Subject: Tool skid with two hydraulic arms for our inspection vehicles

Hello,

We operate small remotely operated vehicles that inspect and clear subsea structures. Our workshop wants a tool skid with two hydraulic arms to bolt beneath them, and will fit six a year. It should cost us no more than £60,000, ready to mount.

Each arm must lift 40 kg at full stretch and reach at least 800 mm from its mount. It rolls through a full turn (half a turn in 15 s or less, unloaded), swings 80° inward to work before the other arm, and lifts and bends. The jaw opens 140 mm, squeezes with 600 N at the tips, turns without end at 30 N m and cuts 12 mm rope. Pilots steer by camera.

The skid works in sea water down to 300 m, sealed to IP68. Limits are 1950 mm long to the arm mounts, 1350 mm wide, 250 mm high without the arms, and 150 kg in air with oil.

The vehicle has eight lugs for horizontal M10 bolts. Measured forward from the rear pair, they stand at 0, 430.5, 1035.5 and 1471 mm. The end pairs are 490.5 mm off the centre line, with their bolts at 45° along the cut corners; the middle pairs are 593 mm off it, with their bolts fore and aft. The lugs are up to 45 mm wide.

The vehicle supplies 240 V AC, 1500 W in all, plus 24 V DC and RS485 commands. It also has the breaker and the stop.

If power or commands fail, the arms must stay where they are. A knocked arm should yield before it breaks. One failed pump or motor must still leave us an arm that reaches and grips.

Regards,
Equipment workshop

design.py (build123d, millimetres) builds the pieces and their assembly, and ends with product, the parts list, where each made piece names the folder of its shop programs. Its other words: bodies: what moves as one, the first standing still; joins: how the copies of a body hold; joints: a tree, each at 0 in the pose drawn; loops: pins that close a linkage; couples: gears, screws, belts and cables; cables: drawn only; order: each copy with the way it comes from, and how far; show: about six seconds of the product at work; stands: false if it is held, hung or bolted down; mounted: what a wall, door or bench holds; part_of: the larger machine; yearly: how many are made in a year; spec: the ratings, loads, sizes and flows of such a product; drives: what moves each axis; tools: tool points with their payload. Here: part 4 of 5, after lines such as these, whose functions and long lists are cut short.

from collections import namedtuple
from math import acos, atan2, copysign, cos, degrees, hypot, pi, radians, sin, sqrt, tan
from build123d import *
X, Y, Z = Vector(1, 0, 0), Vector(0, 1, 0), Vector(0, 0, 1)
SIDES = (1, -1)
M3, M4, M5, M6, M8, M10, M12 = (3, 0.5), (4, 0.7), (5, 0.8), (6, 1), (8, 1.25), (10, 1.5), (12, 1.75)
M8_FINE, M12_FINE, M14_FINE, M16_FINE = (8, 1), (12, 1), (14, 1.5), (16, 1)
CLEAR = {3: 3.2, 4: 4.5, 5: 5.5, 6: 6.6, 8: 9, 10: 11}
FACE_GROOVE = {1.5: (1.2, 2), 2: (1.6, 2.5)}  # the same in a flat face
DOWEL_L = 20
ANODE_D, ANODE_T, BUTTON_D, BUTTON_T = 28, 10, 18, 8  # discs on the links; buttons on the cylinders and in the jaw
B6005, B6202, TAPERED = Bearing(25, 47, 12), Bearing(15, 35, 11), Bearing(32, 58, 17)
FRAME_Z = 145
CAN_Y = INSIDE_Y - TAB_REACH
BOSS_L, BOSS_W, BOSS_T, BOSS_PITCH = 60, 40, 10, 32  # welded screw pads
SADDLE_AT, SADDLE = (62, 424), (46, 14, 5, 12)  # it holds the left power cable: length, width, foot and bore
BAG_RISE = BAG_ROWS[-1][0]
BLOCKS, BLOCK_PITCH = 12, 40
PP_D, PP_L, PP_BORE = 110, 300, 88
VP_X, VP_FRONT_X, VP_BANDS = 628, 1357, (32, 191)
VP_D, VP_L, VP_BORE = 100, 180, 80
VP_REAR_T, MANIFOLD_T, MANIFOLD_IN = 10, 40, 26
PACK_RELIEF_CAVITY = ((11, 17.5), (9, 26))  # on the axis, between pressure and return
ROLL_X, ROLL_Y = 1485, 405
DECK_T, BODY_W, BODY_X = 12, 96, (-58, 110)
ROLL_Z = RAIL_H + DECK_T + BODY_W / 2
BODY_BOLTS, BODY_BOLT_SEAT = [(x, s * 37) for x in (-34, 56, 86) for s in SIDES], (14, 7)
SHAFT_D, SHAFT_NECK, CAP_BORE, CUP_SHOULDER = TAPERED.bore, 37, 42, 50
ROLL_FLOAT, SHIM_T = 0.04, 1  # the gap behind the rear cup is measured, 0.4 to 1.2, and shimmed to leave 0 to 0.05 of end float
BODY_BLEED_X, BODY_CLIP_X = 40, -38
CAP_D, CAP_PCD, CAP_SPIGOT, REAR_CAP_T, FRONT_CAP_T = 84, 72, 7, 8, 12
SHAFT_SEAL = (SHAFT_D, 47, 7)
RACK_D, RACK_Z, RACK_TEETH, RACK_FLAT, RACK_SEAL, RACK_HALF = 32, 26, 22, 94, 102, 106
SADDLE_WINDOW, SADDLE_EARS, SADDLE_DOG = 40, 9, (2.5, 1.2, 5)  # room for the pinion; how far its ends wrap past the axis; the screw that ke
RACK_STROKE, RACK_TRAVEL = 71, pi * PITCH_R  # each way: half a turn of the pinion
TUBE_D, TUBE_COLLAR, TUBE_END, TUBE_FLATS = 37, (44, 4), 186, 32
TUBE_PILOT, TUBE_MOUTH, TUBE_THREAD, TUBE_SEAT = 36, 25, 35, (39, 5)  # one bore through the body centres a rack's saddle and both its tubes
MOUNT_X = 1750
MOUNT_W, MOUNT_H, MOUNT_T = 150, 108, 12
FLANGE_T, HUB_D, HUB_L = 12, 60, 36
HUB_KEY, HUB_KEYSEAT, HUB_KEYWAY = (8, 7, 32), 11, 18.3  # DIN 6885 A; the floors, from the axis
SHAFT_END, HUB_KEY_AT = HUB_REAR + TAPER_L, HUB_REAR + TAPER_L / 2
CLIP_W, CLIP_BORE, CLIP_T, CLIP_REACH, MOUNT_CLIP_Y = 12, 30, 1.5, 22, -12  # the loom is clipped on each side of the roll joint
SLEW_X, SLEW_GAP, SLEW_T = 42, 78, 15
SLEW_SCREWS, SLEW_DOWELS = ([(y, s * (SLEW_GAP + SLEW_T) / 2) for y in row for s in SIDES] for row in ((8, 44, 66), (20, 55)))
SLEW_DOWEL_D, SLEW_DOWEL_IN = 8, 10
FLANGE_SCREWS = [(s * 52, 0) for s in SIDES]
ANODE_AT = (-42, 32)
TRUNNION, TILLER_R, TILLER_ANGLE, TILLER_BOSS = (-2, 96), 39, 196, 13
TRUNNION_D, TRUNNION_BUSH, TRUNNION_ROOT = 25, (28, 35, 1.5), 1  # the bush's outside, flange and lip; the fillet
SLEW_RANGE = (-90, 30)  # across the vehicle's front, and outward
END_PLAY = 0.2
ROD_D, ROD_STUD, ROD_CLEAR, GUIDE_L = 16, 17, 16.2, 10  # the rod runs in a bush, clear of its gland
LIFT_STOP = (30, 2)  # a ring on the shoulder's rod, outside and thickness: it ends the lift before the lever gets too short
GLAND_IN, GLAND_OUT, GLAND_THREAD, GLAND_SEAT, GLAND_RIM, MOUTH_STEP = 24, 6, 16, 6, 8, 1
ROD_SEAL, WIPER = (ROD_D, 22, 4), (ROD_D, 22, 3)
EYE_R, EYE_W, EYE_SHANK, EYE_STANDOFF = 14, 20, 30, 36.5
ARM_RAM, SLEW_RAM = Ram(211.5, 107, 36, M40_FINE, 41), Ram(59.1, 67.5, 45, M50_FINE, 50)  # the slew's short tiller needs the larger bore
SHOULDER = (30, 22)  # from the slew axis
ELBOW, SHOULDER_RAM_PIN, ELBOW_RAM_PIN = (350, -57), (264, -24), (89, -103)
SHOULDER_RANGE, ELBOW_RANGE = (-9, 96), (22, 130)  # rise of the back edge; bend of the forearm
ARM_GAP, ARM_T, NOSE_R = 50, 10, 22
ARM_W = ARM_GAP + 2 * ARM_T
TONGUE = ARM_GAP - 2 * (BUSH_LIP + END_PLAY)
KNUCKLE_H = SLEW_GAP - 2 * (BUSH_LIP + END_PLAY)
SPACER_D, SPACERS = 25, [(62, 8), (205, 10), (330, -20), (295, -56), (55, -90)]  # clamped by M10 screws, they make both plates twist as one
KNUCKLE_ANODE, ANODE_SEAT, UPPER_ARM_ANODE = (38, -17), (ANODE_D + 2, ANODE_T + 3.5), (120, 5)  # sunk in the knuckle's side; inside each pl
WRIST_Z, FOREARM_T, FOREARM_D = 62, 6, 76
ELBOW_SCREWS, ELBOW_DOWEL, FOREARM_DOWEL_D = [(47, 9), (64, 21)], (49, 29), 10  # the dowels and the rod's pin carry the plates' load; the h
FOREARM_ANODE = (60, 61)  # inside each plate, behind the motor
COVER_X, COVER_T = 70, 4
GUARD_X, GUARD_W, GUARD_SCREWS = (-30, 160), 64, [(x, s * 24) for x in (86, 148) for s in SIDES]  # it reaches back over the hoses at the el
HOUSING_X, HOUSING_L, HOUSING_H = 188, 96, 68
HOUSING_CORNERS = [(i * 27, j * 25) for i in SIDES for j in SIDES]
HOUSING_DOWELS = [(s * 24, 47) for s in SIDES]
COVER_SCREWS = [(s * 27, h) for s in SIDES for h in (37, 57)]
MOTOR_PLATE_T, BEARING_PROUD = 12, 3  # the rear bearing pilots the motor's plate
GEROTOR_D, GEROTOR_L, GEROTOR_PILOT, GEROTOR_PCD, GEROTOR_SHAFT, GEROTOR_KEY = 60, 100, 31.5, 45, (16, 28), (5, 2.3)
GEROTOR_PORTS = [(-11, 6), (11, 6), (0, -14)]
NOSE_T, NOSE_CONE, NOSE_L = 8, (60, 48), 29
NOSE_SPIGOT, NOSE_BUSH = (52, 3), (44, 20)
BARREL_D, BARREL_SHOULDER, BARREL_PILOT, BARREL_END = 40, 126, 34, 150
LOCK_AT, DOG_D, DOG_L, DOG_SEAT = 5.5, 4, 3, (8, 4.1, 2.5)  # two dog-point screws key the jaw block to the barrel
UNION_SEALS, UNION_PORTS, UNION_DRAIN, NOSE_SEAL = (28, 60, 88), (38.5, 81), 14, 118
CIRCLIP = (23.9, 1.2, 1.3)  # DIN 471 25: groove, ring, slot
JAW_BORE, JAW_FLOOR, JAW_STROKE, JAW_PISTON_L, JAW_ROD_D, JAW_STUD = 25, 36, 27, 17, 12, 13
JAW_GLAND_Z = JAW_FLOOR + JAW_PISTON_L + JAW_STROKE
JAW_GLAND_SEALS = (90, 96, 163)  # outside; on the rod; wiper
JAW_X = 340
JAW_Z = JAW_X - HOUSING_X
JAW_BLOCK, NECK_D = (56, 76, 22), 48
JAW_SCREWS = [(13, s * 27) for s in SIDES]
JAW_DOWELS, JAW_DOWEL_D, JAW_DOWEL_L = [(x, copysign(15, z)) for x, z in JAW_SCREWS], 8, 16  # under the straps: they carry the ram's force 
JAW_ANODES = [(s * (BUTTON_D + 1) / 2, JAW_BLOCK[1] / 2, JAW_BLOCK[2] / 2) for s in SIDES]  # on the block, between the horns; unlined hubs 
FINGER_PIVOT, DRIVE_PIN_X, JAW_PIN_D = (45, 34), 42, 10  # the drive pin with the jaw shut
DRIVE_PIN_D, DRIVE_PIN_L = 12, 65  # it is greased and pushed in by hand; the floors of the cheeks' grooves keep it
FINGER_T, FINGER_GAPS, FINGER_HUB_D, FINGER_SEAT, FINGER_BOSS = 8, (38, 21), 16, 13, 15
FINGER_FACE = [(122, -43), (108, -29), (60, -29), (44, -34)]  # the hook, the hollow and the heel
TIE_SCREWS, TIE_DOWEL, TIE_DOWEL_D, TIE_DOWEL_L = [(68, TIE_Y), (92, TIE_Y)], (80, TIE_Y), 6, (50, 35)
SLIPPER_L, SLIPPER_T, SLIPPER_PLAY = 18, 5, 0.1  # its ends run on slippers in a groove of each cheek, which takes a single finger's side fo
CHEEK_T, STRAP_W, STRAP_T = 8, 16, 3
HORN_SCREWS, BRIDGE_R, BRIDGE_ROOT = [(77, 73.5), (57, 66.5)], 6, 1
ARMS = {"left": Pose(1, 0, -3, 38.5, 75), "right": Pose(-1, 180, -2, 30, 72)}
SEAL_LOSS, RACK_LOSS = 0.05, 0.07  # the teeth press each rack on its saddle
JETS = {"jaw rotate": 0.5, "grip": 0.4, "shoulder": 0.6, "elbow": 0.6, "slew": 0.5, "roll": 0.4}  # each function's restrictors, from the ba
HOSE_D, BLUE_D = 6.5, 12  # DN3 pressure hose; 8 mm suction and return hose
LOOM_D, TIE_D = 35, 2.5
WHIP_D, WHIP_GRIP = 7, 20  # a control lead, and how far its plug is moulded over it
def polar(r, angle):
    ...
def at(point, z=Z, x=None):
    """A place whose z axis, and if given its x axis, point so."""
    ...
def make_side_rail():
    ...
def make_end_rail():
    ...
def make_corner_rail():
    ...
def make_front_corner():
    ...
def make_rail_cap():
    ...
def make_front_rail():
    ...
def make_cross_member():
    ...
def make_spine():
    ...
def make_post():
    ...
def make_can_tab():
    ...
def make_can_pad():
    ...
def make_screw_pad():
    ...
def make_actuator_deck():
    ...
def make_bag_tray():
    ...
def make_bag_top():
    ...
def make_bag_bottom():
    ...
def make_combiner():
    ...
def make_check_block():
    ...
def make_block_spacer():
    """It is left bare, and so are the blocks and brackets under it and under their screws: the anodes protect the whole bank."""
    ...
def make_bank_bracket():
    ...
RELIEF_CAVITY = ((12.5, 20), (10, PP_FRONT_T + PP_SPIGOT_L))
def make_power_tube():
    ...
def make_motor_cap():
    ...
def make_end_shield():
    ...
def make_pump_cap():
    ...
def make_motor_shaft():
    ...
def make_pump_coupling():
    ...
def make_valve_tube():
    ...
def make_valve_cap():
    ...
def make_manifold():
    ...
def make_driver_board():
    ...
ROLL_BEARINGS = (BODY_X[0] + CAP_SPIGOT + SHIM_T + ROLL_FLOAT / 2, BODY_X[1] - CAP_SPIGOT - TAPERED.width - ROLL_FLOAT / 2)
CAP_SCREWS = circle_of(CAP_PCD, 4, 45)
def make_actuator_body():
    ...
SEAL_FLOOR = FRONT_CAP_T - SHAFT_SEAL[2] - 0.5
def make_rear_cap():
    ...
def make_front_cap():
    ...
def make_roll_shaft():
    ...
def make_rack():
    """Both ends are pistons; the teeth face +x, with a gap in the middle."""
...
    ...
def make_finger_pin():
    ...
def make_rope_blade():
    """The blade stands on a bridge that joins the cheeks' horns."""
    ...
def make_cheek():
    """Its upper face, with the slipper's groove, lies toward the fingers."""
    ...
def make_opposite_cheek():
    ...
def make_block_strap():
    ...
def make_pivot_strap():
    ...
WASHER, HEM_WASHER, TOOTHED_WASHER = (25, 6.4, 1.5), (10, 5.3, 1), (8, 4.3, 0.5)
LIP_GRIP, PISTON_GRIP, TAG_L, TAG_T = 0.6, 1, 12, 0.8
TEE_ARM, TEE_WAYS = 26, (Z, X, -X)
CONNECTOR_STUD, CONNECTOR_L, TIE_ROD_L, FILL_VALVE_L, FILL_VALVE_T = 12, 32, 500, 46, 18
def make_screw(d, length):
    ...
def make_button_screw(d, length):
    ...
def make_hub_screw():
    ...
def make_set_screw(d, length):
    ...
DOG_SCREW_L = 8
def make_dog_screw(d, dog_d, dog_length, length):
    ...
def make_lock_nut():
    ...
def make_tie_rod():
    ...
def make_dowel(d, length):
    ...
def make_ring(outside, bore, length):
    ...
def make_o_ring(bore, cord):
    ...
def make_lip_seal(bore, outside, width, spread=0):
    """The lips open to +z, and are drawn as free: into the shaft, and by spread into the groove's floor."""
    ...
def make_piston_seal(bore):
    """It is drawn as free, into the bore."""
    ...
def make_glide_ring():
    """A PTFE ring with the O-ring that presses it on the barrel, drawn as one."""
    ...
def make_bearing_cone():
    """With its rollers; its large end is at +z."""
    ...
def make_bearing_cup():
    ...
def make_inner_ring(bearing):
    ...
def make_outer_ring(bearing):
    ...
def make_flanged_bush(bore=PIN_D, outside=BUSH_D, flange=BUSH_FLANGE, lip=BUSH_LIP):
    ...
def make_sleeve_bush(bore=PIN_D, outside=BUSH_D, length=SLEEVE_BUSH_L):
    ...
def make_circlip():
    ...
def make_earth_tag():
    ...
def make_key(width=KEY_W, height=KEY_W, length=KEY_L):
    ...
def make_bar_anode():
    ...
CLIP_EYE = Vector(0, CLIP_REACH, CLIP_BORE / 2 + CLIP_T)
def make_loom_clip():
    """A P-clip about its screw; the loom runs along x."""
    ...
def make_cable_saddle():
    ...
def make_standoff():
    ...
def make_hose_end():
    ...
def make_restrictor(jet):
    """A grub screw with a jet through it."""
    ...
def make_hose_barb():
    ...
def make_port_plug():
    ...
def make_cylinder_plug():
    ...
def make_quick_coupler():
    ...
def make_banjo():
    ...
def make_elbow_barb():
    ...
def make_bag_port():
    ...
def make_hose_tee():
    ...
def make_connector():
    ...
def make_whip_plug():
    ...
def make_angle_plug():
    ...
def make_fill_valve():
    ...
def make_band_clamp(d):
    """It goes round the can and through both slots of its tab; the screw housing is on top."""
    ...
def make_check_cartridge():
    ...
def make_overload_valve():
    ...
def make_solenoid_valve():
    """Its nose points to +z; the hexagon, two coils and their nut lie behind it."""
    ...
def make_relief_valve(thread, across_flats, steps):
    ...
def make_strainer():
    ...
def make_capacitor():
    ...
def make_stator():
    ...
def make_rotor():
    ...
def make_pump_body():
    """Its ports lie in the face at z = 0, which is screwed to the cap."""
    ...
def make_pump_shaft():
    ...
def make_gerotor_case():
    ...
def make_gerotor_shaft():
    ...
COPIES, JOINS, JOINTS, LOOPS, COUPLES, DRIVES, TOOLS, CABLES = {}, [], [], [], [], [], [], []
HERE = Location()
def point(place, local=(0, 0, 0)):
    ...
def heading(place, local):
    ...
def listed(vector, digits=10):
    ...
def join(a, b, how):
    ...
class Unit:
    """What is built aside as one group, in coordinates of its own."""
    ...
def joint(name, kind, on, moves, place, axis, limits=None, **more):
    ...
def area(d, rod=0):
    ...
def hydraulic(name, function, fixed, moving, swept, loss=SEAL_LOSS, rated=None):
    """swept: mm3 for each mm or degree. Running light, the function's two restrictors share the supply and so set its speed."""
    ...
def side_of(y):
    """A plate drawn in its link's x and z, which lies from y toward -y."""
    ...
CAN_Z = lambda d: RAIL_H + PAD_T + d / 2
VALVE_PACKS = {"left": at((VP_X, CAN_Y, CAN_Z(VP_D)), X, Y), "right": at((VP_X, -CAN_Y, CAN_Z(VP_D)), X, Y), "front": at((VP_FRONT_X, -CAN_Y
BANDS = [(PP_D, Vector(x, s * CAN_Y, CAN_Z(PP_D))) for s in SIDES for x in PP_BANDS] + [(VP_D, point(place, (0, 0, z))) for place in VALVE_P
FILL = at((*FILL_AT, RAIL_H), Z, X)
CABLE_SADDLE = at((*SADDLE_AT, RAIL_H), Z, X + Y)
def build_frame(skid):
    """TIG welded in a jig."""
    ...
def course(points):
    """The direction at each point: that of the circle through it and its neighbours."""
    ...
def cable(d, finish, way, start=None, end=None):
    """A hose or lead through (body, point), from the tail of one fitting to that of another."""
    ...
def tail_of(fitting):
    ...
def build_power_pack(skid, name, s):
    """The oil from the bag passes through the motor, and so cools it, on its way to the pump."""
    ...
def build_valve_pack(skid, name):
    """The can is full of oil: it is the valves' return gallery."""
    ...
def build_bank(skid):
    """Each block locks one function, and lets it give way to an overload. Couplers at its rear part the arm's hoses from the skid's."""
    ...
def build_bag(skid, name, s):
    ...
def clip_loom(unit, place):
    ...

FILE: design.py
def build_actuator(skid, name, pose):
    """Two racks, each a double-ended piston, push the pinion from above and below. They stand in mid-stroke when the arm is upright."""
    mount, shift = f"{name} mount", RACK_TRAVEL * pose.roll / 180
    unit = skid.unit(f"{name} actuator", Pos(ROLL_X, pose.side * ROLL_Y, ROLL_Z))
    case, tubes, racks = unit.put("Actuator body"), {}, {}

    def screw_in(y, z, travel):
        tube_unit = unit.unit(f"tube {y} {z}", at((0, 0, z * RACK_Z), Y * y, X))
        tubes[y, z] = tube_unit.put("Rack tube")
        tube_unit.put("O ring 35x2", Pos(0, 0, TUBE_RING_Z), way=-Z)
        unit.fit(tube_unit, Y * y, travel)

    for z in SIDES:
        screw_in(1, z, 40)
        rack = unit.unit(f"rack {z}", at((0, -z * shift, z * RACK_Z), -Y * z, -Z * z), f"{name} {'upper' if z > 0 else 'lower'} rack")
        racks[z] = rack.put("Rack")
        rack.put("Rack saddle", Pos(0, 0, -shift), way=-Z, travel=RACK_HALF + TUBE_MOUTH + 10, body="frame")  # before the seals, which so pass none of its edges
        rack.put(f"Piston seal {RACK_D}", *[at((0, 0, e * RACK_SEAL), Z * e) for e in SIDES])
        unit.fit(rack, -Y, round(165 - z * shift))
        unit.put("Saddle screw", at((0, 0, z * (RACK_Z + TUBE_PILOT / 2 + SADDLE_DOG[2] - SADDLE_DOG[1] + 0.1)), Z * z), travel=10)
        screw_in(-1, z, round(max(40, 95 + z * shift)))
    banjos = {(y, z): unit.put("Banjo", at((0, y * TUBE_END, z * RACK_Z), Y * y, -X)) for y, z in tubes}
    shaft = unit.put("Roll shaft", Rot(pose.roll, 0, 0) * at((0, 0, 0), X, Y), travel=180, body=mount)
    for x, way in zip(ROLL_BEARINGS, (-X, X)):  # face to face
        unit.bearing("tapered", at((x + TAPERED.width * (way.X > 0), 0, 0), -way), way, case, shaft, 170 if way.X > 0 else 40)
    unit.put("Bearing shim", at((BODY_X[0] + CAP_SPIGOT + SHIM_T, 0, 0), -X), travel=20)
    rear = unit.unit("rear cap", at((BODY_X[0], 0, 0), -X, Y))
    rear.put("Rear cap")
    rear.put("O ring 54x2", Pos(0, 0, -CAP_SPIGOT / 2), way=-Z)
    drain = rear.put("Hose end", Pos(0, 0, REAR_CAP_T))
    unit.fit(rear, -X, 30)
    front = unit.unit("front cap", at((BODY_X[1], 0, 0), X, Y))
    cap = front.put("Front cap")
    front.put("O ring 54x2", Pos(0, 0, -CAP_SPIGOT / 2), way=-Z)
    front.put("Shaft seal", at((0, 0, SEAL_FLOOR + SHAFT_SEAL[2]), -Z), way=-Z, on=cap)
    unit.fit(front, X, 160)
    unit.put("Screw M6x20", *[at((BODY_X[0] - REAR_CAP_T, y, z), -X) for y, z in CAP_SCREWS], travel=25)
    unit.put("Screw M6x25", *[at((BODY_X[1] + FRONT_CAP_T, y, z), X) for y, z in CAP_SCREWS], travel=30)
    unit.put("Bleed plug", Pos(BODY_BLEED_X, 0, BODY_W / 2))
    unit.put("Hub key", unit.place.inverse() * shaft.place * at((HUB_KEYSEAT, 0, HUB_KEY_AT), X, Z), body=mount, on=shaft)
    end = unit.onward(Pos(MOUNT_X - ROLL_X, 0, 0) * Rot(pose.roll, 0, 0) * at((-MOUNT_T, 0, 0), -X, Y), mount)
    end.put("Mount flange", way=-Z, travel=60, on=shaft)  # hot, on the dry cone
    end.put("Hub washer", way=-Z)
    end.put("Hub screw", at((0, 0, 0), -Z))
    end.put("Mount plate", Pos(0, 0, -MOUNT_T), way=-Z)
    end.screws("Screw M8x20", FLANGE_SCREWS, FLANGE_T)
    end.put("Anode", Pos(*ANODE_AT, FLANGE_T))
    end.screws("Screw M6x16", [ANODE_AT], FLANGE_T + ANODE_T)
    clips = [clip_loom(end, at((MOUNT_CLIP_Y, -MOUNT_H / 2, FLANGE_T / 2), -Y, -Z))]
    skid.fit(unit, Z, 170)
    skid.screws("Screw M8x100", [(ROLL_X + x, pose.side * ROLL_Y + y) for x, y in BODY_BOLTS], ROLL_Z + BODY_W / 2 - BODY_BOLT_SEAT[1])
    clips.append(clip_loom(skid, at((ROLL_X + BODY_CLIP_X, pose.side * ROLL_Y, ROLL_Z + BODY_W / 2), Z, X * pose.side)))
    joint(f"{name} roll", "hinge", "frame", mount, unit.place, X, (-180 - pose.roll, 180 - pose.roll))
    for rack in racks.values():
        joint(rack.body, "slide", "frame", rack.body, rack.place, Z, (-RACK_TRAVEL - shift, RACK_TRAVEL - shift))
    COUPLES.append({"follows": f"{name} roll", "drive": racks[1].body, "ratio": round(180 / RACK_TRAVEL, 5), "between": [shaft.name, racks[1].name]})
    COUPLES.append({"follows": racks[-1].body, "drive": f"{name} roll", "ratio": round(RACK_TRAVEL / 180, 5), "between": [racks[-1].name, shaft.name]})
    # 445 N m and 16 degrees a second at the shaft. Both racks push alike; their force is listed on the upper one
    hydraulic(racks[1].body, "roll", tubes[1, 1], racks[1], 2 * area(RACK_D), SEAL_LOSS + RACK_LOSS)
    return banjos, drain, clips


def build_cylinder(name, ram, carrier, driven, tail, eye, pin_axis, tails, rear_side=1):
    """A cylinder from its pin on the carrier to its eye on the driven link. Its front port faces pin_axis x its own axis; tails: the ways of its two banjos."""
    length, along = (eye - tail).length, (eye - tail).normalized()
    unit, moving = Unit(f"{name} cylinder", f"{name} barrel", at(tail, along, pin_axis.cross(along))), f"{name} rod"
    if ram is ARM_RAM:
        body, faces = unit.put("Cylinder body"), PORT_FACES
        unit.put("Sleeve bush", *[at((0, 0, 0), Y * s) for s in SIDES], on=body)
        unit.put("Cylinder plug", at((-rear_side * faces[0], 0, ports_of(ram)[0]), -X * rear_side))
        unit.anodes("Button anode", "Button screw M5x16", at(TAIL_ANODE_HOLE[0].at, -Z))
    else:
        body, faces = unit.put("Slew body"), SLEW_FACES
    kind = "Arm" if ram is ARM_RAM else "Slew"
    inner = unit.unit("rod", Pos(0, 0, length - EYE_SHANK - rod_length(ram)), moving)
    rod, stop = inner.put(f"{kind} rod"), 0
    if name.endswith("shoulder"):
        inner.put("Lift stop", way=-Z, on=rod)
        stop = LIFT_STOP[1]
    piston = inner.put(f"{kind} piston", way=-Z)
    inner.put(f"Piston seal {ram.bore}", Pos(0, 0, PISTON_RING_Z), way=-Z)
    unit.fit(inner, Z, ram.stroke + 50)
    head = unit.unit("gland", Pos(0, 0, mouth_of(ram)))
    gland = head.put(f"{kind} gland")
    head.put(f"O ring {ram.thread[0] - 2}x2", Pos(0, 0, GLAND_RING_Z), way=-Z)
    head.put("Rod seal", at((0, 0, ROD_SEAL_Z + ROD_SEAL_GROOVE / 2), -Z))
    head.put("Guide bush", Pos(0, 0, -GLAND_IN), way=-Z, on=gland)
    head.put("Wiper", Pos(0, 0, GLAND_OUT - WIPER[2]), on=gland)
    unit.fit(head, Z, ram.stroke + 60)
    end = unit.unit("eye", Pos(0, 0, length), moving)
    end.put("Sleeve bush", at((0, -EYE_W / 2, 0), Y), on=end.put("Rod eye"))
    unit.fit(end, Z, 30)
    banjos = unit.put("Banjo", *[at((s * face, 0, z), X * s, way) for s, face, z, way in zip((rear_side, 1), faces, ports_of(ram), tails)])
    out = length - ram.closed
    joint(f"{name} barrel", "hinge", carrier, unit.body, unit.place, Y)
    joint(moving, "slide", unit.body, moving, end.place, Z, (-out, ram.stroke - stop - out))
    LOOPS.append({"between": [moving, driven], "at": listed(eye), "axis": listed(pin_axis)})
    return unit, (body, piston), banjos


def build_wrist(name, forearm):
    """The gerotor motor turns the barrel; the piston in the barrel works the fingers."""
    jaw, grip = f"{name} jaw", f"{name} jaw piston"
    wrist = forearm.unit("wrist", at((HOUSING_X, 0, WRIST_Z), X, Y))
    housing = wrist.put("Wrist housing")
    wrist.put("Dowel 10x20", *[at((s * FOREARM_W / 2, y, h), -X * s) for y, h in HOUSING_DOWELS for s in SIDES], way=-Z, on=housing)
    for h in UNION_SEALS:
        wrist.put("Rotary seal", Pos(0, 0, h), way=Z if h > UNION_SEALS[0] else -Z, travel=45)
    spindle = wrist.unit("barrel", body=jaw)
    barrel = spindle.put("Barrel")
    plunger = spindle.unit("piston", Pos(0, 0, JAW_GLAND_Z), grip)
    rod = plunger.put("Jaw rod")
    plunger.put("Jaw piston", way=-Z)
    plunger.put(f"Piston seal {JAW_BORE}", Pos(0, 0, JAW_RING_Z), way=-Z)
    spindle.fit(plunger, Z, 100)
    wrist.fit(spindle, Z, 120)
    wrist.bearing(6005, Pos(0, 0, WRIST_BEARING[0]), -Z, housing, barrel)
    wrist.put("Circlip", Pos(0, 0, WRIST_BEARING[0] - CIRCLIP[1]), way=-Z, body=jaw)
    wrist.put("O ring 61x1.5", Pos(0, 0, HOUSING_L - FACE_GROOVE[1.5][0] / 2), travel=140)
    nose = wrist.unit("nose", Pos(0, 0, HOUSING_L))
    cone = nose.put("Wrist nose")
    nose.put("Rotary seal", Pos(0, 0, NOSE_SEAL - HOUSING_L))
    nose.put("Nose bush", Pos(0, 0, -NOSE_SPIGOT[1]), way=-Z, on=cone)
    wrist.fit(nose, Z, 140)
    wrist.screws("Screw M5x20", HOUSING_CORNERS, HOUSING_L + NOSE_T)
    drive = wrist.unit("motor", Pos(0, 0, -MOTOR_PLATE_T))
    motor = drive.pair(("Gerotor case", "Gerotor shaft"), (wrist.body, jaw), HERE, Z, 0)
    drive.put("O ring 54x1.5", Pos(0, 0, FACE_GROOVE[1.5][0] / 2))
    drive.put("Motor plate")
    drive.screws("Button screw M6x16", MOTOR_SCREWS, MOTOR_PLATE_T - MOTOR_SCREW_SEAT, travel=45)
    ends = drive.put("Hose end", *[at((x, y, -GEROTOR_L), -Z) for x, y in GEROTOR_PORTS])
    wrist.put("O ring 61x1.5", Pos(0, 0, FACE_GROOVE[1.5][0] / 2), way=-Z)
    wrist.fit(drive, -Z, 40)
    wrist.screws("Screw M5x25", HOUSING_CORNERS, -MOTOR_PLATE_T, -Z)
    banjos = [wrist.put("Banjo", at((0, -HOUSING_H / 2, h), -Y, -Z + X * (0.4 * s))) for s, h in zip(SIDES, UNION_PORTS)]
    block = wrist.put("Jaw block", Pos(0, 0, JAW_Z), travel=110, body=jaw)
    wrist.put("Dog screw", *[at((0, s * (DOG_FLOOR + DOG_SCREW_L), BARREL_SHOULDER + LOCK_AT), Y * s) for s in SIDES], body=jaw)
    guide = wrist.unit("gland", body=jaw)
    guide.put("Jaw gland")
    guide.put("O ring 21x2.5", Pos(0, 0, JAW_GLAND_SEALS[0]), way=-Z)
    guide.put("O ring 12x2", at((0, 0, JAW_GLAND_SEALS[1]), -Z), Pos(0, 0, JAW_GLAND_SEALS[2]))
    wrist.fit(guide, Z, 150)
    wrist.onward(Pos(0, 0, JAW_Z), jaw).anodes("Button anode", "Button screw M5x16", *[at(seat, Y) for seat in JAW_ANODES])
    drive_pin = JAW_Z + DRIVE_PIN_X + JAW_STROKE
    crosshead = wrist.put("Crosshead", Pos(0, 0, drive_pin), body=grip)
    hand = forearm.place * Pos(JAW_X, 0, WRIST_Z)
    local = wrist.place.inverse() * hand
    for s, kind, piece, gap, dowel, screw in ((-1, "narrow", "Finger plate", FINGER_GAPS[1], TIE_DOWEL_L[1], "M6x16"), (1, "wide", "Notched plate", FINGER_GAPS[0], TIE_DOWEL_L[0], "M6x20")):
        link = wrist.unit(f"{kind} finger", local * at((FINGER_PIVOT[0], 0, s * FINGER_PIVOT[1]), -Y * s, X) * Rot(0, 0, FINGER_SWING), f"{name} {kind} finger")
        hub = link.put(f"{kind.capitalize()} hub")
        for k, (z, way) in enumerate(((gap / 2, Z), (-gap / 2 - FINGER_T, -Z)), 1):
            link.put(piece, Pos(0, 0, z), way=way, on=hub)
            if k == 1:
                tie = link.unit("tie")
                tie.put(f"Dowel {TIE_DOWEL_D}x{dowel}", Pos(*TIE_DOWEL, -dowel / 2), travel=dowel, on=tie.put(f"{kind.capitalize()} tie", Pos(0, 0, -gap / 2)))
                link.fit(tie, -Z, 20)
            link.screws(f"Button screw {screw}", TIE_SCREWS, way.Z * (gap / 2 + FINGER_T), way)
            shoe = link.put("Shoe", Rot(0, 0, LEVER_WAY) * Pos(SHOE_TRAVEL[1], 0, z), way=way, body=f"{name} {kind} shoe {k}")
            joint(shoe.body, "slide", link.body, shoe.body, shoe.place, X)
            LOOPS.append({"between": [shoe.body, grip], "at": listed(point(shoe.place, Z * FINGER_T / 2)), "axis": listed(heading(hand, Y))})
        wrist.fit(link, Y * s, 110)
        joint(link.body, "hinge", jaw, link.body, link.place, Z)
    wrist.put("Drive pin", at((-DRIVE_PIN_L / 2, 0, drive_pin), X), travel=70, body=grip)
    for k, s in enumerate(SIDES, 1):
        slipper = wrist.put("Slipper", at((s * (JAW_BLOCK[0] / 2 - END_PLAY), 0, drive_pin), X * s, Z), travel=15, body=f"{name} slipper {k}")
        joint(slipper.body, "slide", jaw, slipper.body, slipper.place, X)
        LOOPS.append({"between": [slipper.body, grip], "at": listed(point(slipper.place, Z * SLIPPER_T / 2)), "axis": listed(heading(hand, Y))})
    across = lambda points, y: [local * at((x, s * y, z), Y * s) for s in SIDES for x, z in points]
    wrist.put("Dowel 8x16", *across(JAW_DOWELS, JAW_W / 2 - JAW_DOWEL_L), travel=20, body=jaw, on=block)
    wrist.put("Opposite cheek", local * at((0, -JAW_W / 2, 0), Y, X), way=-Z, body=jaw)
    wrist.put("Finger pin", *across(FINGER_PIVOTS, 0)[:2], travel=80, body=jaw)
    wrist.put("Rope blade", local * side_of(BLADE_Y), way=Y, travel=70, body=jaw)
    wrist.put("Cheek", local * side_of(JAW_W / 2), way=-Z, body=jaw)
    for piece in ("Block strap", "Pivot strap"):
        wrist.put(piece, *[local * at((0, s * JAW_W / 2, 0), Y * s, X) for s in SIDES], body=jaw)
    wrist.put("Button screw M6x20", *across(JAW_SCREWS, JAW_W / 2 + STRAP_T), *across(HORN_SCREWS, JAW_W / 2), body=jaw)
    wrist.put("Button screw M6x12", *across(FINGER_PIVOTS, JAW_W / 2 + STRAP_T), body=jaw)
    joint(f"{name} jaw rotate", "hinge", forearm.body, jaw, hand, X)
    joint(f"{name} grip", "slide", jaw, grip, crosshead.place, Z, (-JAW_STROKE, 0))
    hydraulic(f"{name} jaw rotate", "jaw rotate", *motor, 25000 / 360, rated=36)  # the four rotary seals take 8 N m
    hydraulic(f"{name} grip", "grip", barrel, rod, area(JAW_BORE, JAW_ROD_D))  # shutting, 700 N at each finger's tip
    TOOLS.append({"on": block.name, "at": listed(point(hand, (FINGER_PIVOT[0] + FINGER_FACE[1][0], 0, 0))), "payload_kg": 40})
    return wrist, ends, banjos


def retain(unit, pins, s, half):
    """A washer and a screw on one end of each pin."""
    unit.put("Pin washer", *[at((x, s * half, z), Y * s) for x, z in pins])
    unit.put("Button screw M6x12", *[at((x, s * (half + WASHER[2]), z), Y * s) for x, z in pins])


def side_plate(link, piece, s, gap, thickness, anode):
    """One of a link's two plates, with the anode on its inner face."""
    side = link.unit(f"plate {s}")
    side.put(piece, side_of(s * gap / 2 + thickness * (s > 0)))
    side.anodes("Anode", f"Button screw M6x{ANODE_T + thickness}", at((anode[0], s * gap / 2, anode[1]), -Y * s))
    return side

def build_arm(skid, name, pose):
    mount = Unit(f"{name} mount", f"{name} mount", skid.place * Pos(MOUNT_X, pose.side * ROLL_Y, ROLL_Z) * Rot(pose.roll, 0, 0))
    knuckle = Unit(f"{name} knuckle", f"{name} knuckle", mount.place * Pos(SLEW_X, 0, 0) * Rot(0, 0, pose.slew))
    upper = Unit(f"{name} upper arm", f"{name} upper arm", knuckle.place * Pos(SHOULDER[0], 0, SHOULDER[1]) * Rot(0, -pose.rise, 0))
    forearm = Unit(f"{name} forearm", f"{name} forearm", upper.place * Pos(ELBOW[0], 0, ELBOW[1]) * Rot(0, pose.bend, 0))
    on = lambda link, xz: point(link.place, (xz[0], 0, xz[1]))
    across, trunnion = heading(upper.place, Y), (SLEW_X + TRUNNION[0], TRUNNION[1], 0)
    rams = {"slew": build_cylinder(f"{name} slew", SLEW_RAM, mount.body, knuckle.body, point(mount.place, trunnion), point(knuckle.place, TILLER), heading(mount.place, -Z), (Z - Y * 0.6, -Y)),
            "shoulder": build_cylinder(f"{name} shoulder", ARM_RAM, upper.body, knuckle.body, on(upper, SHOULDER_RAM_PIN), on(knuckle, SHOULDER_ROD_PIN), across, (-Z, -Z)),
            "elbow": build_cylinder(f"{name} elbow", ARM_RAM, upper.body, forearm.body, on(upper, ELBOW_RAM_PIN), on(forearm, ELBOW_EYE), -across, (-Z, Z), rear_side=-1)}
    # Pulling in mid-stroke, the cylinders give 720 N m, at 17 to 25 degrees a second; the slew brings the arm back from either end with 340 N m or more.
    for axis, parent, link, about, limits, now in (("slew", mount, knuckle, Z, SLEW_RANGE, pose.slew), ("shoulder", knuckle, upper, -Y, SHOULDER_RANGE, pose.rise),
                                                   ("elbow", upper, forearm, Y, ELBOW_RANGE, pose.bend)):
        barrel, piston = rams[axis][1]
        joint(f"{name} {axis}", "hinge", parent.body, link.body, link.place, about, [a - now for a in limits],
              holds_by=[barrel.name, piston.name])  # not by friction, but by the oil that the check block traps between them
        if axis == "slew":  # the elbow folds first: stretched out, the arm would meet the other one
            JOINTS[-1]["after"] = {f"{name} elbow": 50}
        hydraulic(piston.body, axis, barrel, piston, area((SLEW_RAM if axis == "slew" else ARM_RAM).bore, ROD_D))
    bushes = lambda x, z: [at((x, s * TONGUE / 2, z), Y * s) for s in SIDES]

    body = knuckle.put("Knuckle")
    knuckle.put("Flanged bush", *bushes(*SHOULDER), on=body)
    knuckle.anodes("Anode", "Button screw M6x20", at(ANODE_FLOOR, Y))
    knuckle.put("Stub pin", *[at((0, 0, s * KNUCKLE_H / 2), Z * s) for s in SIDES], on=body)
    knuckle.fit(rams["shoulder"][0], X, 50)
    knuckle.put("Clevis pin", at((SHOULDER_ROD_PIN[0], 0, SHOULDER_ROD_PIN[1]), Y), travel=60, on=body)

    block = forearm.put("Elbow block")
    forearm.put("Flanged bush", *bushes(0, 0), on=block)
    forearm.put("Dowel 10x20", *[at((ELBOW_DOWEL[0], s * FOREARM_W / 2, ELBOW_DOWEL[1]), -Y * s) for s in SIDES], way=-Z, on=block)
    forearm.fit(side_plate(forearm, "Forearm plate", -1, ARM_W, FOREARM_T, FOREARM_ANODE), -Y, 40)
    wrist, motor_ends, grip_banjos = build_wrist(name, forearm)
    forearm.fit(wrist, Y, 90)
    forearm.fit(side_plate(forearm, "Forearm plate", 1, ARM_W, FOREARM_T, FOREARM_ANODE), Y, 40)
    for size, screws in (("M8x20", ELBOW_SCREWS), ("M6x16", FOREARM_SCREWS)):
        forearm.put(f"Button screw {size}", *[at((x, s * FOREARM_W / 2, z), Y * s) for s in SIDES for x, z in screws])
    cover = forearm.unit("cover", Pos(0, 0, WRIST_Z + HOUSING_H / 2))
    cover.put("Forearm cover")
    cover.put("Hose guard", Pos(0, 0, COVER_T))
    cover.screws("Button screw M6x16", GUARD_SCREWS, 2 * COVER_T)
    cover.put("Lock nut M6", *[at((x, y, 0), -Z) for x, y in GUARD_SCREWS], travel=15)
    forearm.fit(cover, Z, 40)
    forearm.screws("Button screw M5x12", [(HOUSING_X + h, y) for y, h in COVER_SCREWS], WRIST_Z + HOUSING_H / 2 + COVER_T)
    forearm.fit(rams["elbow"][0], -Z, 50)
    forearm.put("Elbow rod pin", at((ELBOW_EYE[0], 0, ELBOW_EYE[1]), Y), travel=95)
    for s in SIDES:
        retain(forearm, [ELBOW_EYE], s, FOREARM_W / 2)

    spacer_screws = lambda s: upper.put("Button screw M10x25", *[at((x, s * ARM_W / 2, z), Y * s) for x, z in SPACERS])
    upper.fit(side_plate(upper, "Upper arm plate", -1, ARM_GAP, ARM_T, UPPER_ARM_ANODE), -Y, 0)
    upper.put("Arm spacer", *[at((x, 0, z), Y) for x, z in SPACERS])
    spacer_screws(-1)
    upper.fit(knuckle, Y, 80)
    upper.fit(forearm, Y, 100)
    upper.fit(side_plate(upper, "Upper arm plate", 1, ARM_GAP, ARM_T, UPPER_ARM_ANODE), Y, 40)
    spacer_screws(1)
    upper.put("Pivot pin", *[at((x, 0, z), Y) for x, z in ARM_PINS], travel=85)
    for s in SIDES:
        retain(upper, ARM_PINS, s, ARM_W / 2)

    mount.fit(upper, X, 0)
    mount.fit(rams["slew"][0], -X, 60)
    mount.put("Clevis pin", mount.place.inverse() * knuckle.place * Pos(*TILLER), travel=60, body=knuckle.body, on=body)
    for s, piece, z in ((1, "Back slew plate", SLEW_GAP / 2), (-1, "Belly slew plate", -SLEW_GAP / 2 - SLEW_T)):
        half = mount.unit(piece.lower(), Pos(SLEW_X, 0, 0))
        cheek = half.put(piece, Pos(0, 0, z))
        for bush, (x, y) in (("Flanged bush", (0, 0)), ("Trunnion bush", TRUNNION)):
            half.put(bush, at((x, y, s * SLEW_GAP / 2), -Z * s), on=cheek)
        half.put("Dowel 8x20", *[at((SLEW_DOWEL_IN - SLEW_X, y, h), -X) for y, h in SLEW_DOWELS if h * s > 0], on=cheek)
        mount.fit(half, Z * s, 25)
    skid.fit(mount, X, 60)
    skid.put("Screw M8x40", *[skid.place.inverse() * mount.place * at((-MOUNT_T - FLANGE_T, y, z), -X) for y, z in SLEW_SCREWS], body=mount.body)
    return {"mount": mount, "upper": upper, "forearm": forearm, "motor": motor_ends, "grip": grip_banjos, **{axis: ram[2] for axis, ram in rams.items()}}


SKID = Unit("skid", "frame", Pos(0, 0, FRAME_Z))
build_frame(SKID)
BAGS = {name: build_bag(SKID, name, pose.side) for name, pose in ARMS.items()}
CHECKS = build_bank(SKID)
PUMPS = {name: build_power_pack(SKID, name, pose.side) for name, pose in ARMS.items()}
VALVES = {name: build_valve_pack(SKID, name) for name in VALVE_PACKS}
for (diameter, centre), held, tab in zip(BANDS, [held for unit in (*PUMPS.values(), *VALVES.values()) for held in unit[-1]], COPIES["Can tab"]):
    band = SKID.copy(f"Band clamp {diameter}", at(centre, X, Y))
    SKID.steps.append({"put": [band.name], "in_place": "threaded"})
    join(band, held, "clamp")
    join(band, tab, "clamp")
SKID.put("Fill valve", FILL * Pos(0, 0, BOSS_T))
SKID.put("Screw M6x25", *[FILL * Pos(s * BOSS_PITCH / 2, 0, BOSS_T + FILL_VALVE_T) for s in SIDES])
SKID.put("Cable saddle", CABLE_SADDLE * Pos(0, 0, BOSS_T))
SKID.put("Screw M6x14", *[CABLE_SADDLE * Pos(s * BOSS_PITCH / 2, 0, BOSS_T + SADDLE[2]) for s in SIDES])
FILLER = SKID.put("Elbow barb", FILL * at((0, 12, BOSS_T + FILL_VALVE_T / 2), Y, X))
ACTUATORS = {name: build_actuator(SKID, name, pose) for name, pose in ARMS.items()}
LIMBS = {name: build_arm(SKID, name, pose) for name, pose in ARMS.items()}


# ======================================================================== Hoses
BLACK_HOSE, BLUE_HOSE = "black rubber", "#26268c plastic"
# Both arms' looms leave the bank's rear, lie on the spine, cross the bags and run forward beside the cans.
LOOM_START = [(855, 24, 72), (730, 17, 60), (642, 17, 60), (575, 17, 100), (515, 17, 108), (455, 32, 95), (400, 130, 78), (383, 260, 80), (395, 370, 112)]
LOOM_RAIL = {"left": [(553, 432, 142), (693, 440, 178), (849, 440, 188), (1074, 440, 162), (1248, 440, 157), (1388, 432, 165)],
             "right": [(503, 425, 135), (639, 428, 114), (805, 428, 95), (1000, 425, 88), (1141, 425, 108), (1281, 430, 135), (1388, 429, 161)]}
# Between its two clips each loom is 110 longer than the straight way, and so winds half a turn round the shaft either way: the left one bows inward, the right one is wound.
LOOM_LOOP = {"left": [(1492, 420, 174), (1545, 362, 192), (1598, 310, 202), (1655, 328, 195), (1688, 395, 177)],
             "right": [(1490, 428, 172), (1548, 434, 183), (1612, 447, 162), (1652, 466, 104), (1684, 448, 45)]}
# At the elbow each loom bows out sideways, so that the wrist's hoses are still slack with the arm lowered and folded
LOOM_ARM = {"left": [(41, 0, 89), (170, 0, 121), (275, 0, 120), (355, -55, 100)], "right": [(49, 0, 83), (166, 0, 96), (272, 0, 82), (320, 70, 40)]}
# From each valve pack to the bank's front: the first of its four blocks, the side its hoses come from, and their way.
VALVE_LOOMS = {"right": (0, -1, [(962, -490, 100), (1012, -430, 122), (1062, -365, 118), (1141, -315, 112), (1205, -285, 102)]),
               "front": (4, -1, [(1040, -492, 104), (1022, -450, 145), (1052, -398, 150), (1112, -348, 142), (1195, -295, 132), (1243, -190, 112)]),
               "left": (8, 1, [(980, 490, 100), (1072, 455, 122), (1160, 420, 122), (1218, 320, 116)])}
WHIP = [(568, -508, 142), (524, -504, 163), (470, -470, 156), (420, -457, 139), (330, -448, 132), (296, -448, 132)]
TEES = {1: (1388, 345, 122), -1: (1370, 345, 72)}  # behind each actuator


def along(link, points, side=1):
    return [(link.body, point(link.place, (x, side * y, z))) for x, y, z in points]


def loom(way, count, fanned=0):
    """The ways of hoses that lie side by side along one way, the innermost first; at its last stations they fan out."""
    lattice = [Vector(i + j / 2 - 0.25, j * sqrt(3) / 2) * HOSE_D for i in range(-3, 4) for j in range(-3, 4)]
    seats, across, sections = sorted(lattice, key=lambda seat: round(seat.length, 3))[:count], Z, []
    for (body, centre), ahead in zip(way, course([p for _, p in way])):
        across = (across - ahead * across.dot(ahead)).normalized()
        sections.append((body, at(centre, ahead, across)))
    spreads = [1] * (len(way) - fanned) + [2] * fanned
    return [[(body, point(section, seat * spread)) for (body, section), spread in zip(sections, spreads)] for seat in seats], sections


def hose(start, way, end):
    cable(HOSE_D, BLACK_HOSE, way, start, end)


def fan(fitting, out, toward):
    """The first point of a hose that leaves the bank and turns along it."""
    _, tail, way = tail_of(fitting)
    return [("frame", tail + way * out + Y * toward)]


def plumb_arm(name, s):
    limb, (banjos, case_drain, clips), drains = LIMBS[name], ACTUATORS[name], BAGS[name][1]
    mount, upper, forearm = limb["mount"], limb["upper"], limb["forearm"]
    rail = len(LOOM_START)
    moving, fixed = ([(clip.body, point(clip.place, CLIP_EYE + X * x)) for x in (-side * CLIP_W, side * CLIP_W)] for clip, side in zip(clips, (1, s)))
    way = along(SKID, LOOM_START + LOOM_RAIL[name], s) + fixed + along(SKID, LOOM_LOOP[name], s) + moving + along(upper, LOOM_ARM[name])
    strands, sections = loom(way, 2 * len(JETS) + 2, fanned=2)
    arm = len(way) - len(LOOM_ARM[name])
    before = lambda x: max(k for k, (_, p) in enumerate(way[:arm]) if p.X < x) + 1
    tees = {z: SKID.put("Hose tee", at((x, s * y, h), Z, Y * s)) for z, (x, y, h) in TEES.items()}
    outlet = lambda tee, k: (tee.body, point(tee.place, TEE_WAYS[k] * TEE_ARM), heading(tee.place, TEE_WAYS[k]))
    grip = lambda i: along(forearm, [(-38, 20, 56), (20, 26, 50), (75, 29, 39), (125, 28, 32), (165 if i > 0 else 195, 24, 22)], i)
    branches = {"jaw rotate": [(len(way), along(forearm, [(-30, y, 88), (12, y, 76)]), end) for (y, _), end in zip(GEROTOR_PORTS, limb["motor"][:2])],
                "grip": [(len(way), grip(i), end) for i, end in zip(SIDES, limb["grip"])],
                "shoulder": [(arm + 3, along(upper, points), end) for end, points in zip(limb["shoulder"], ([(315, 0, 70), (313, 0, 35), (288, 0, 14)], [(332, 12, 66), (332, 15, 32), (300, 16, 14), (255, 18, 6), (205, 20, -7)]))],
                "elbow": [(arm + 1, along(upper, [(92, 40, 45), (82, 47, -40), (20, 47, -98), (-14, 25, -138), (22, 2, -140)]), limb["elbow"][0]),
                          (arm + 3, along(upper, [(324, -12, 66), (322, -14, 28), (311, -11, -18), (313, -6, -52), (305, -3, -70), (291, -1, -78)]), limb["elbow"][1])],
                "slew": [(arm, along(mount, points), end) for end, points in zip(limb["slew"], ([(16, 32, 84), (12, 80, 90), (12, 135, 52)], [(12, 34, 74), (6, 74, 80), (3, 100, 62)]))],
                "roll": [(before(1260), along(SKID, points, s), outlet(tees[z], 0)) for z, points in ((1, [(1335, 405, 172), (1375, 362, 180)]), (-1, [(1318, 400, 158), (1360, 358, 140)]))]}
    spare, motor_drain = iter(strands[:10] + strands[11:]), strands[10]  # the eleven innermost go through the clips
    for k, function in enumerate(JETS):
        for start, (leaves, points, end) in zip(CHECKS[k if s < 0 else BLOCKS - 1 - k][0], branches[function]):
            hose(start, fan(start, 42, -0.14 * point(start.place).Y) + next(spare)[:leaves] + points, end)
    for start, points, end in zip(drains, (next(spare)[rail:before(1260)], motor_drain[rail:] + along(forearm, [(-34, 0, 72)])), (case_drain, limb["motor"][2])):
        hose(start, [("frame", tail_of(start)[1] + Vector(8, s * 22, 42))] + points, end)
    for z, tee in tees.items():  # opposite ends of the two racks push the same way round; the outer hoses pass over and under the front pack's plug
        hose(outlet(tee, 2), along(SKID, [(1398, 272, ROLL_Z + 16 * z), (1410 + 4 * z, 232, ROLL_Z - 14 * z)], s), banjos[-s, -z])
        hose(outlet(tee, 1), along(SKID, [(1403, 450, ROLL_Z + 36 * z), (1412, 545, ROLL_Z + 36 * z)], s), banjos[s, z])
    for body, section in (sections[k] for k in (1, 6, 7, rail + 1, rail + 3, rail + 5, arm, arm + 1)):  # cable ties
        cable(TIE_D, "black plastic", [(body, point(section, polar(LOOM_D / 2, angle))) for angle in range(0, 361, 45)] + [(body, point(section, (LOOM_D / 2, 8)))])


def plumb_supply():
    for name, (first, side, way) in VALVE_LOOMS.items():
        ends = [end for _, valve_side in CHECKS[first:first + 4] for end in valve_side]
        for start, strand, end in zip(VALVES[name][1], loom(along(SKID, way), len(ends))[0], ends):
            hose(start, strand + fan(end, 50, 30 * side), end)
    for name, pose in ARMS.items():
        s, (bag, tops, ends), (feed, outlets, _), (inlet, _, back, *_) = pose.side, BAGS[name], PUMPS[name], VALVES[name]
        dodge = [(552, 526, 88), (572, 524, 60), (594, 472, 54)] if s > 0 else [(556, 480, 90), (584, 455, 62)]  # round the valve pack's plug
        hose(outlets[0], along(SKID, [*dodge, (640, 447, 62), (860, 447, 66), (918, 452, 80), (938, 480, 90), (915, 502, 92)], s), inlet)
        blue = lambda start, points, end: cable(BLUE_D, BLUE_HOSE, along(SKID, points, s), start, end)
        blue(bag, [(518, 285, 108), (492, 315, 142), (450, 328, 148)], tops[2])
        blue(back, [(600, 440, 86), (580, 402, 92), (550, 382, 126), (495, 358, 158), (446, 349, 146)], tops[3])
        if s > 0:
            blue(feed, [(168, 416, 94), (212, 410, 87), (310, 436, 78), (440, 436, 80), (495, 412, 112), (492, 380, 156), (446, 367, 150)], tops[4])
            blue(FILLER, [(115, 352, 57), (185, 425, 55), (300, 442, 55), (395, 453, 53)], ends[0])
        else:
            blue(feed, [(168, 592, 96), (212, 597, 94), (313, 574, 86), (456, 570, 67), (530, 562, 60), (560, 520, 58), (552, 465, 66), (520, 415, 105), (492, 380, 152), (446, 367, 150)], tops[4])
            blue(VALVES["front"][2], [(1375, 570, 102), (1345, 580, 62), (1285, 571, 48), (1230, 570, 48), (700, 570, 48), (650, 570, 48), (596, 545, 48), (572, 485, 47), (525, 450, 50), (455, 450, 53)], ends[0])
    hose(PUMPS["right"][1][1], along(SKID, [(572, 478, 128), (630, 455, 134), (860, 456, 128), (985, 478, 128), (1045, 502, 98)], -1), VALVES["front"][0])
    cable(BLUE_D, BLUE_HOSE, along(SKID, [(426, 130, 48), (426, -130, 48)]), BAGS["left"][2][1], BAGS["right"][2][1])  # it balances the two bags
    plug = SKID.put("Whip plug", at(WHIP[-1], -X, Z), way=X, travel=20)  # this pack's lead lies on the power pack, ready for the vehicle
    socket = VALVES["right"][3]
    head = SKID.put("Angle plug", at((VP_X - VP_REAR_T - CONNECTOR_L, -CAN_Y, CAN_Z(VP_D)), -X, Z), travel=12, on=socket)
    cable(WHIP_D, BLACK_HOSE, along(SKID, WHIP[:-1]), head, ("frame", point(plug.place, Z * WHIP_GRIP), X))


for arm_name, arm_pose in ARMS.items():
    plumb_arm(arm_name, arm_pose.side)
plumb_supply()


def copies(piece, shape):
    return [one.place * shape for one in COPIES[piece]]


if __name__ == "__main__":
    assembly = Compound(children=[
        *copies("End rail", make_end_rail()),  # End rail
        *copies("Corner rail", make_corner_rail()),  # Corner rail
        *copies("Side rail", make_side_rail()),  # Side rail
        *copies("Front corner", make_front_corner()),  # Front corner
        *copies("Rail cap", make_rail_cap()),  # Rail cap
        *copies("Front rail", make_front_rail()),  # Front rail
        *copies("Cross member", make_cross_member()),  # Cross member
        *copies("Spine", make_spine()),  # Spine
        *copies("Can tab", make_can_tab()),  # Can tab
        *copies("Actuator deck", make_actuator_deck()),  # Actuator deck
        *copies("Screw pad", make_screw_pad()),  # Screw pad
        *copies("Bag tray", make_bag_tray()),  # Bag tray
        *copies("Post", make_post()),  # Post
        *copies("Can pad", make_can_pad()),  # Can pad
        *copies("Bag bottom", make_bag_bottom()),  # Bag bottom
        *copies("Bag top", make_bag_top()),  # Bag top
        *copies("Combiner", make_combiner()),  # Combiner
        *copies("Bank bracket", make_bank_bracket()),  # Bank bracket
        *copies("Check block", make_check_block()),  # Check block
        *copies("Block spacer", make_block_spacer()),  # Block spacer
        *copies("Power tube", make_power_tube()),  # Power tube
        *copies("End shield", make_end_shield()),  # End shield
        *copies("Motor shaft", make_motor_shaft()),  # Motor shaft
        *copies("Pump coupling", make_pump_coupling()),  # Pump coupling
        *copies("Motor cap", make_motor_cap()),  # Motor cap
        *copies("Pump cap", make_pump_cap()),  # Pump cap
        *copies("Valve tube", make_valve_tube()),  # Valve tube
        *copies("Manifold", make_manifold()),  # Manifold
        *copies("Valve cap", make_valve_cap()),  # Valve cap
        *copies("Driver board", make_driver_board()),  # Driver board
        *copies("Actuator body", make_actuator_body()),  # Actuator body
        *copies("Rack tube", make_rack_tube()),  # Rack tube
        *copies("Rack", make_rack()),  # Rack
        *copies("Rack saddle", make_rack_saddle()),  # Rack saddle
        *copies("Roll shaft", make_roll_shaft()),  # Roll shaft
        *copies("Rear cap", make_rear_cap()),  # Rear cap
        *copies("Front cap", make_front_cap()),  # Front cap
        *copies("Mount flange", make_mount_flange()),  # Mount flange
        *copies("Mount plate", make_mount_plate()),  # Mount plate
        *copies("Hub washer", make_hub_washer()),  # Hub washer
        *copies("Slew body", make_slew_body()),  # Slew body
        *copies("Slew rod", make_slew_rod()),  # Slew rod
        *copies("Slew piston", make_slew_piston()),  # Slew piston
        *copies("Slew gland", make_slew_gland()),  # Slew gland
        *copies("Rod eye", make_rod_eye()),  # Rod eye
        *copies("Cylinder body", make_cylinder_body()),  # Cylinder body
        *copies("Arm rod", make_arm_rod()),  # Arm rod
        *copies("Arm piston", make_arm_piston()),  # Arm piston
        *copies("Lift stop", make_lift_stop()),  # Lift stop
        *copies("Arm gland", make_arm_gland()),  # Arm gland
        *copies("Knuckle", make_knuckle()),  # Knuckle
        *copies("Stub pin", make_stub_pin()),  # Stub pin
        *copies("Clevis pin", make_clevis_pin()),  # Clevis pin
        *copies("Elbow block", make_elbow_block()),  # Elbow block
        *copies("Forearm plate", make_forearm_plate()),  # Forearm plate
        *copies("Wrist housing", make_wrist_housing()),  # Wrist housing
        *copies("Barrel", make_barrel()),  # Barrel
        *copies("Jaw rod", make_jaw_rod()),  # Jaw rod
        *copies("Jaw piston", make_jaw_piston()),  # Jaw piston
        *copies("Jaw gland", make_jaw_gland()),  # Jaw gland
        *copies("Wrist nose", make_wrist_nose()),  # Wrist nose
        *copies("Motor plate", make_motor_plate()),  # Motor plate
        *copies("Jaw block", make_jaw_block()),  # Jaw block
        *copies("Crosshead", make_crosshead()),  # Crosshead
        *copies("Narrow hub", make_narrow_hub()),  # Narrow hub
        *copies("Finger plate", make_finger_plate()),  # Finger plate
        *copies("Notched plate", make_notched_plate()),  # Notched plate
        *copies("Shoe", make_shoe()),  # Shoe
        *copies("Slipper", make_slipper()),  # Slipper
        *copies("Narrow tie", make_narrow_tie()),  # Narrow tie
        *copies("Wide tie", make_wide_tie()),  # Wide tie
        *copies("Wide hub", make_wide_hub()),  # Wide hub
        *copies("Cheek", make_cheek()),  # Cheek
        *copies("Opposite cheek", make_opposite_cheek()),  # Opposite cheek
        *copies("Finger pin", make_finger_pin()),  # Finger pin
        *copies("Rope blade", make_rope_blade()),  # Rope blade
        *copies("Block strap", make_block_strap()),  # Block strap
        *copies("Pivot strap", make_pivot_strap()),  # Pivot strap
        *copies("Forearm cover", make_forearm_cover()),  # Forearm cover
        *copies("Hose guard", make_hose_guard()),  # Hose guard
        *copies("Elbow rod pin", make_elbow_rod_pin()),  # Elbow rod pin
        *copies("Upper arm plate", make_upper_arm_plate()),  # Upper arm plate
        *copies("Arm spacer", make_arm_spacer()),  # Arm spacer
        *copies("Pivot pin", make_pivot_pin()),  # Pivot pin
        *copies("Back slew plate", make_back_slew_plate()),  # Back slew plate
        *copies("Belly slew plate", make_belly_slew_plate()),  # Belly slew plate
        *copies("Bag spacer", make_ring(10, 5.2, BAG_RISE)),  # Bag spacer
        *copies("Bag port", make_bag_port()),  # Bag port
        *copies("Washer M5", make_ring(*HEM_WASHER)),  # Washer M5
        *copies("Hose end", make_hose_end()),  # Hose end
        *copies("Hose barb", make_hose_barb()),  # Hose barb
        *copies("Check cartridge", make_check_cartridge()),  # Check cartridge
        *copies("Overload valve", make_overload_valve()),  # Overload valve
        *copies("Quick coupler", make_quick_coupler()),  # Quick coupler
        *copies("Tie rod", make_tie_rod()),  # Tie rod
        *copies("Lock nut M6", make_lock_nut()),  # Lock nut M6
        *copies("Motor stator", make_stator()),  # Motor stator
        *copies("Motor rotor", make_rotor()),  # Motor rotor
        *copies("Key", make_key()),  # Key
        *copies("Run capacitor", make_capacitor()),  # Run capacitor
        *copies("Power connector", make_connector()),  # Power connector
        *copies("Earth tag", make_earth_tag()),  # Earth tag
        *copies("Toothed washer", make_ring(*TOOTHED_WASHER)),  # Toothed washer
        *copies("Elbow barb", make_elbow_barb()),  # Elbow barb
        *copies("Pump body", make_pump_body()),  # Pump body
        *copies("Pump shaft", make_pump_shaft()),  # Pump shaft
        *copies("Strainer", make_strainer()),  # Strainer
        *copies("Relief valve", make_relief_valve(M14_FINE, 17, RELIEF_CAVITY)),  # Relief valve
        *copies("Pack relief", make_relief_valve(M12_FINE, 14, PACK_RELIEF_CAVITY)),  # Pack relief
        *copies("Bleed plug", make_cylinder_plug()),  # Bleed plug
        *copies("Port plug", make_port_plug()),  # Port plug
        *copies("Solenoid valve", make_solenoid_valve()),  # Solenoid valve
        *copies("Control connector", make_connector()),  # Control connector
        *copies("Standoff", make_standoff()),  # Standoff
        *copies("Band clamp 110", make_band_clamp(PP_D)),  # Band clamp 110
        *copies("Band clamp 100", make_band_clamp(VP_D)),  # Band clamp 100
        *copies("Fill valve", make_fill_valve()),  # Fill valve
        *copies("Banjo", make_banjo()),  # Banjo
        *copies("Shaft seal", make_lip_seal(*SHAFT_SEAL)),  # Shaft seal
        *copies("Anode", make_ring(ANODE_D, CLEAR[6], ANODE_T)),  # Anode
        *copies("Button anode", make_ring(BUTTON_D, CLEAR[5], BUTTON_T)),  # Button anode
        *copies("Bearing shim", make_ring(TAPERED.outside - 0.1, CUP_SHOULDER, SHIM_T)),  # Bearing shim
        *copies("Bar anode", make_bar_anode()),  # Bar anode
        *copies("Hub key", make_key(*HUB_KEY)),  # Hub key
        *copies("Hub screw", make_hub_screw()),  # Hub screw
        *copies("Loom clip", make_loom_clip()),  # Loom clip
        *copies("Cable saddle", make_cable_saddle()),  # Cable saddle
        *copies("Rod seal", make_lip_seal(*ROD_SEAL, LIP_GRIP)),  # Rod seal
        *copies("Wiper", make_lip_seal(*WIPER)),  # Wiper
        *copies("Piston seal 25", make_piston_seal(JAW_BORE)),  # Piston seal 25
        *copies("Piston seal 32", make_piston_seal(RACK_D)),  # Piston seal 32
        *copies("Piston seal 36", make_piston_seal(ARM_RAM.bore)),  # Piston seal 36
        *copies("Piston seal 45", make_piston_seal(SLEW_RAM.bore)),  # Piston seal 45
        *copies("Rotary seal", make_glide_ring()),  # Rotary seal
        *copies("Sleeve bush", make_sleeve_bush()),  # Sleeve bush
        *copies("Cylinder plug", make_cylinder_plug()),  # Cylinder plug
        *copies("Flanged bush", make_flanged_bush()),  # Flanged bush
        *copies("Trunnion bush", make_flanged_bush(TRUNNION_D, *TRUNNION_BUSH)),  # Trunnion bush
        *copies("Guide bush", make_sleeve_bush(length=GUIDE_L)),  # Guide bush
        *copies("Nose bush", make_sleeve_bush(BARREL_D, *NOSE_BUSH)),  # Nose bush
        *copies("Circlip", make_circlip()),  # Circlip
        *copies("Gerotor case", make_gerotor_case()),  # Gerotor case
        *copies("Gerotor shaft", make_gerotor_shaft()),  # Gerotor shaft
        *copies("Dog screw", make_dog_screw(M6[0], DOG_D, DOG_L, DOG_SCREW_L)),  # Dog screw
        *copies("Saddle screw", make_dog_screw(M4[0], *SADDLE_DOG)),  # Saddle screw
        *copies("Drive pin", make_dowel(DRIVE_PIN_D, DRIVE_PIN_L)),  # Drive pin
        *copies("Dowel 6x35", make_dowel(TIE_DOWEL_D, TIE_DOWEL_L[1])),  # Dowel 6x35
        *copies("Dowel 6x50", make_dowel(TIE_DOWEL_D, TIE_DOWEL_L[0])),  # Dowel 6x50
        *copies("Dowel 8x16", make_dowel(JAW_DOWEL_D, JAW_DOWEL_L)),  # Dowel 8x16
        *copies("Dowel 8x20", make_dowel(SLEW_DOWEL_D, DOWEL_L)),  # Dowel 8x20
        *copies("Dowel 10x20", make_dowel(FOREARM_DOWEL_D, DOWEL_L)),  # Dowel 10x20
        *copies("Pin washer", make_ring(*WASHER)),  # Pin washer
        *copies("Hose tee", make_hose_tee()),  # Hose tee
        *copies("Whip plug", make_whip_plug()),  # Whip plug
        *copies("Angle plug", make_angle_plug()),  # Angle plug
        *copies("Bearing 6005 inner ring", make_inner_ring(B6005)),  # Bearing 6005 inner ring
        *copies("Bearing 6005 outer ring", make_outer_ring(B6005)),  # Bearing 6005 outer ring
        *copies("Bearing 6202 inner ring", make_inner_ring(B6202)),  # Bearing 6202 inner ring
        *copies("Bearing 6202 outer ring", make_outer_ring(B6202)),  # Bearing 6202 outer ring
        *copies("Bearing tapered inner ring", make_bearing_cone()),  # Bearing tapered inner ring
        *copies("Bearing tapered outer ring", make_bearing_cup()),  # Bearing tapered outer ring
        *copies("O ring 12x2", make_o_ring(12, 2)),  # O ring 12x2
        *copies("O ring 21x2.5", make_o_ring(21, 2.5)),  # O ring 21x2.5
        *copies("O ring 35x2", make_o_ring(35, 2)),  # O ring 35x2
        *copies("O ring 38x2", make_o_ring(38, 2)),  # O ring 38x2
        *copies("O ring 48x2", make_o_ring(48, 2)),  # O ring 48x2
        *copies("O ring 54x2", make_o_ring(54, 2)),  # O ring 54x2
        *copies("O ring 54x1.5", make_o_ring(54, 1.5)),  # O ring 54x1.5
        *copies("O ring 61x1.5", make_o_ring(61, 1.5)),  # O ring 61x1.5
        *copies("O ring 78x2.5", make_o_ring(78, 2.5)),  # O ring 78x2.5
        *copies("O ring 88x2.5", make_o_ring(88, 2.5)),  # O ring 88x2.5
        *copies("Restrictor 0.4", make_restrictor(0.4)),  # Restrictor 0.4
        *copies("Restrictor 0.5", make_restrictor(0.5)),  # Restrictor 0.5

        *copies("Restrictor 0.6", make_restrictor(0.6)),  # Restrictor 0.6
        *copies("Button screw M5x12", make_button_screw(5, 12)),  # Button screw M5x12
        *copies("Button screw M5x16", make_button_screw(5, 16)),  # Button screw M5x16
        *copies("Button screw M6x12", make_button_screw(6, 12)),  # Button screw M6x12
        *copies("Button screw M6x16", make_button_screw(6, 16)),  # Button screw M6x16
        *copies("Button screw M6x20", make_button_screw(6, 20)),  # Button screw M6x20
        *copies("Button screw M8x20", make_button_screw(8, 20)),  # Button screw M8x20
        *copies("Button screw M10x25", make_button_screw(10, 25)),  # Button screw M10x25
        *copies("Plug M6x6", make_set_screw(6, 6)),  # Plug M6x6
        *copies("Plug M8x8", make_set_screw(8, 8)),  # Plug M8x8
        *copies("Screw M3x6", make_screw(3, 6)),  # Screw M3x6
        *copies("Screw M4x10", make_screw(4, 10)),  # Screw M4x10
        *copies("Screw M4x20", make_screw(4, 20)),  # Screw M4x20
        *copies("Screw M4x50", make_screw(4, 50)),  # Screw M4x50
        *copies("Screw M5x20", make_screw(5, 20)),  # Screw M5x20
        *copies("Screw M5x25", make_screw(5, 25)),  # Screw M5x25
        *copies("Screw M5x28", make_screw(5, 28)),  # Screw M5x28
        *copies("Screw M5x30", make_screw(5, 30)),  # Screw M5x30
        *copies("Screw M5x35", make_screw(5, 35)),  # Screw M5x35
        *copies("Screw M5x55", make_screw(5, 55)),  # Screw M5x55
        *copies("Screw M6x14", make_screw(6, 14)),  # Screw M6x14
        *copies("Screw M6x16", make_screw(6, 16)),  # Screw M6x16
        *copies("Screw M6x20", make_screw(6, 20)),  # Screw M6x20
        *copies("Screw M6x25", make_screw(6, 25)),  # Screw M6x25
        *copies("Screw M6x35", make_screw(6, 35)),  # Screw M6x35
        *copies("Screw M8x100", make_screw(8, 100)),  # Screw M8x100
        *copies("Screw M8x20", make_screw(8, 20)),  # Screw M8x20
        *copies("Screw M8x40", make_screw(8, 40)),  # Screw M8x40
    ])

ALUMINIUM = "aluminium 6061-T6"
STAINLESS = "stainless steel 316"  # pins, rods and tubes are of cold-drawn bar, 450 MPa proof
HARD_STAINLESS = "stainless steel 420"
BRONZE = "phosphor bronze"
BLACK = "#17171a anodised aluminium"
PAINTED = "#17171a paint"
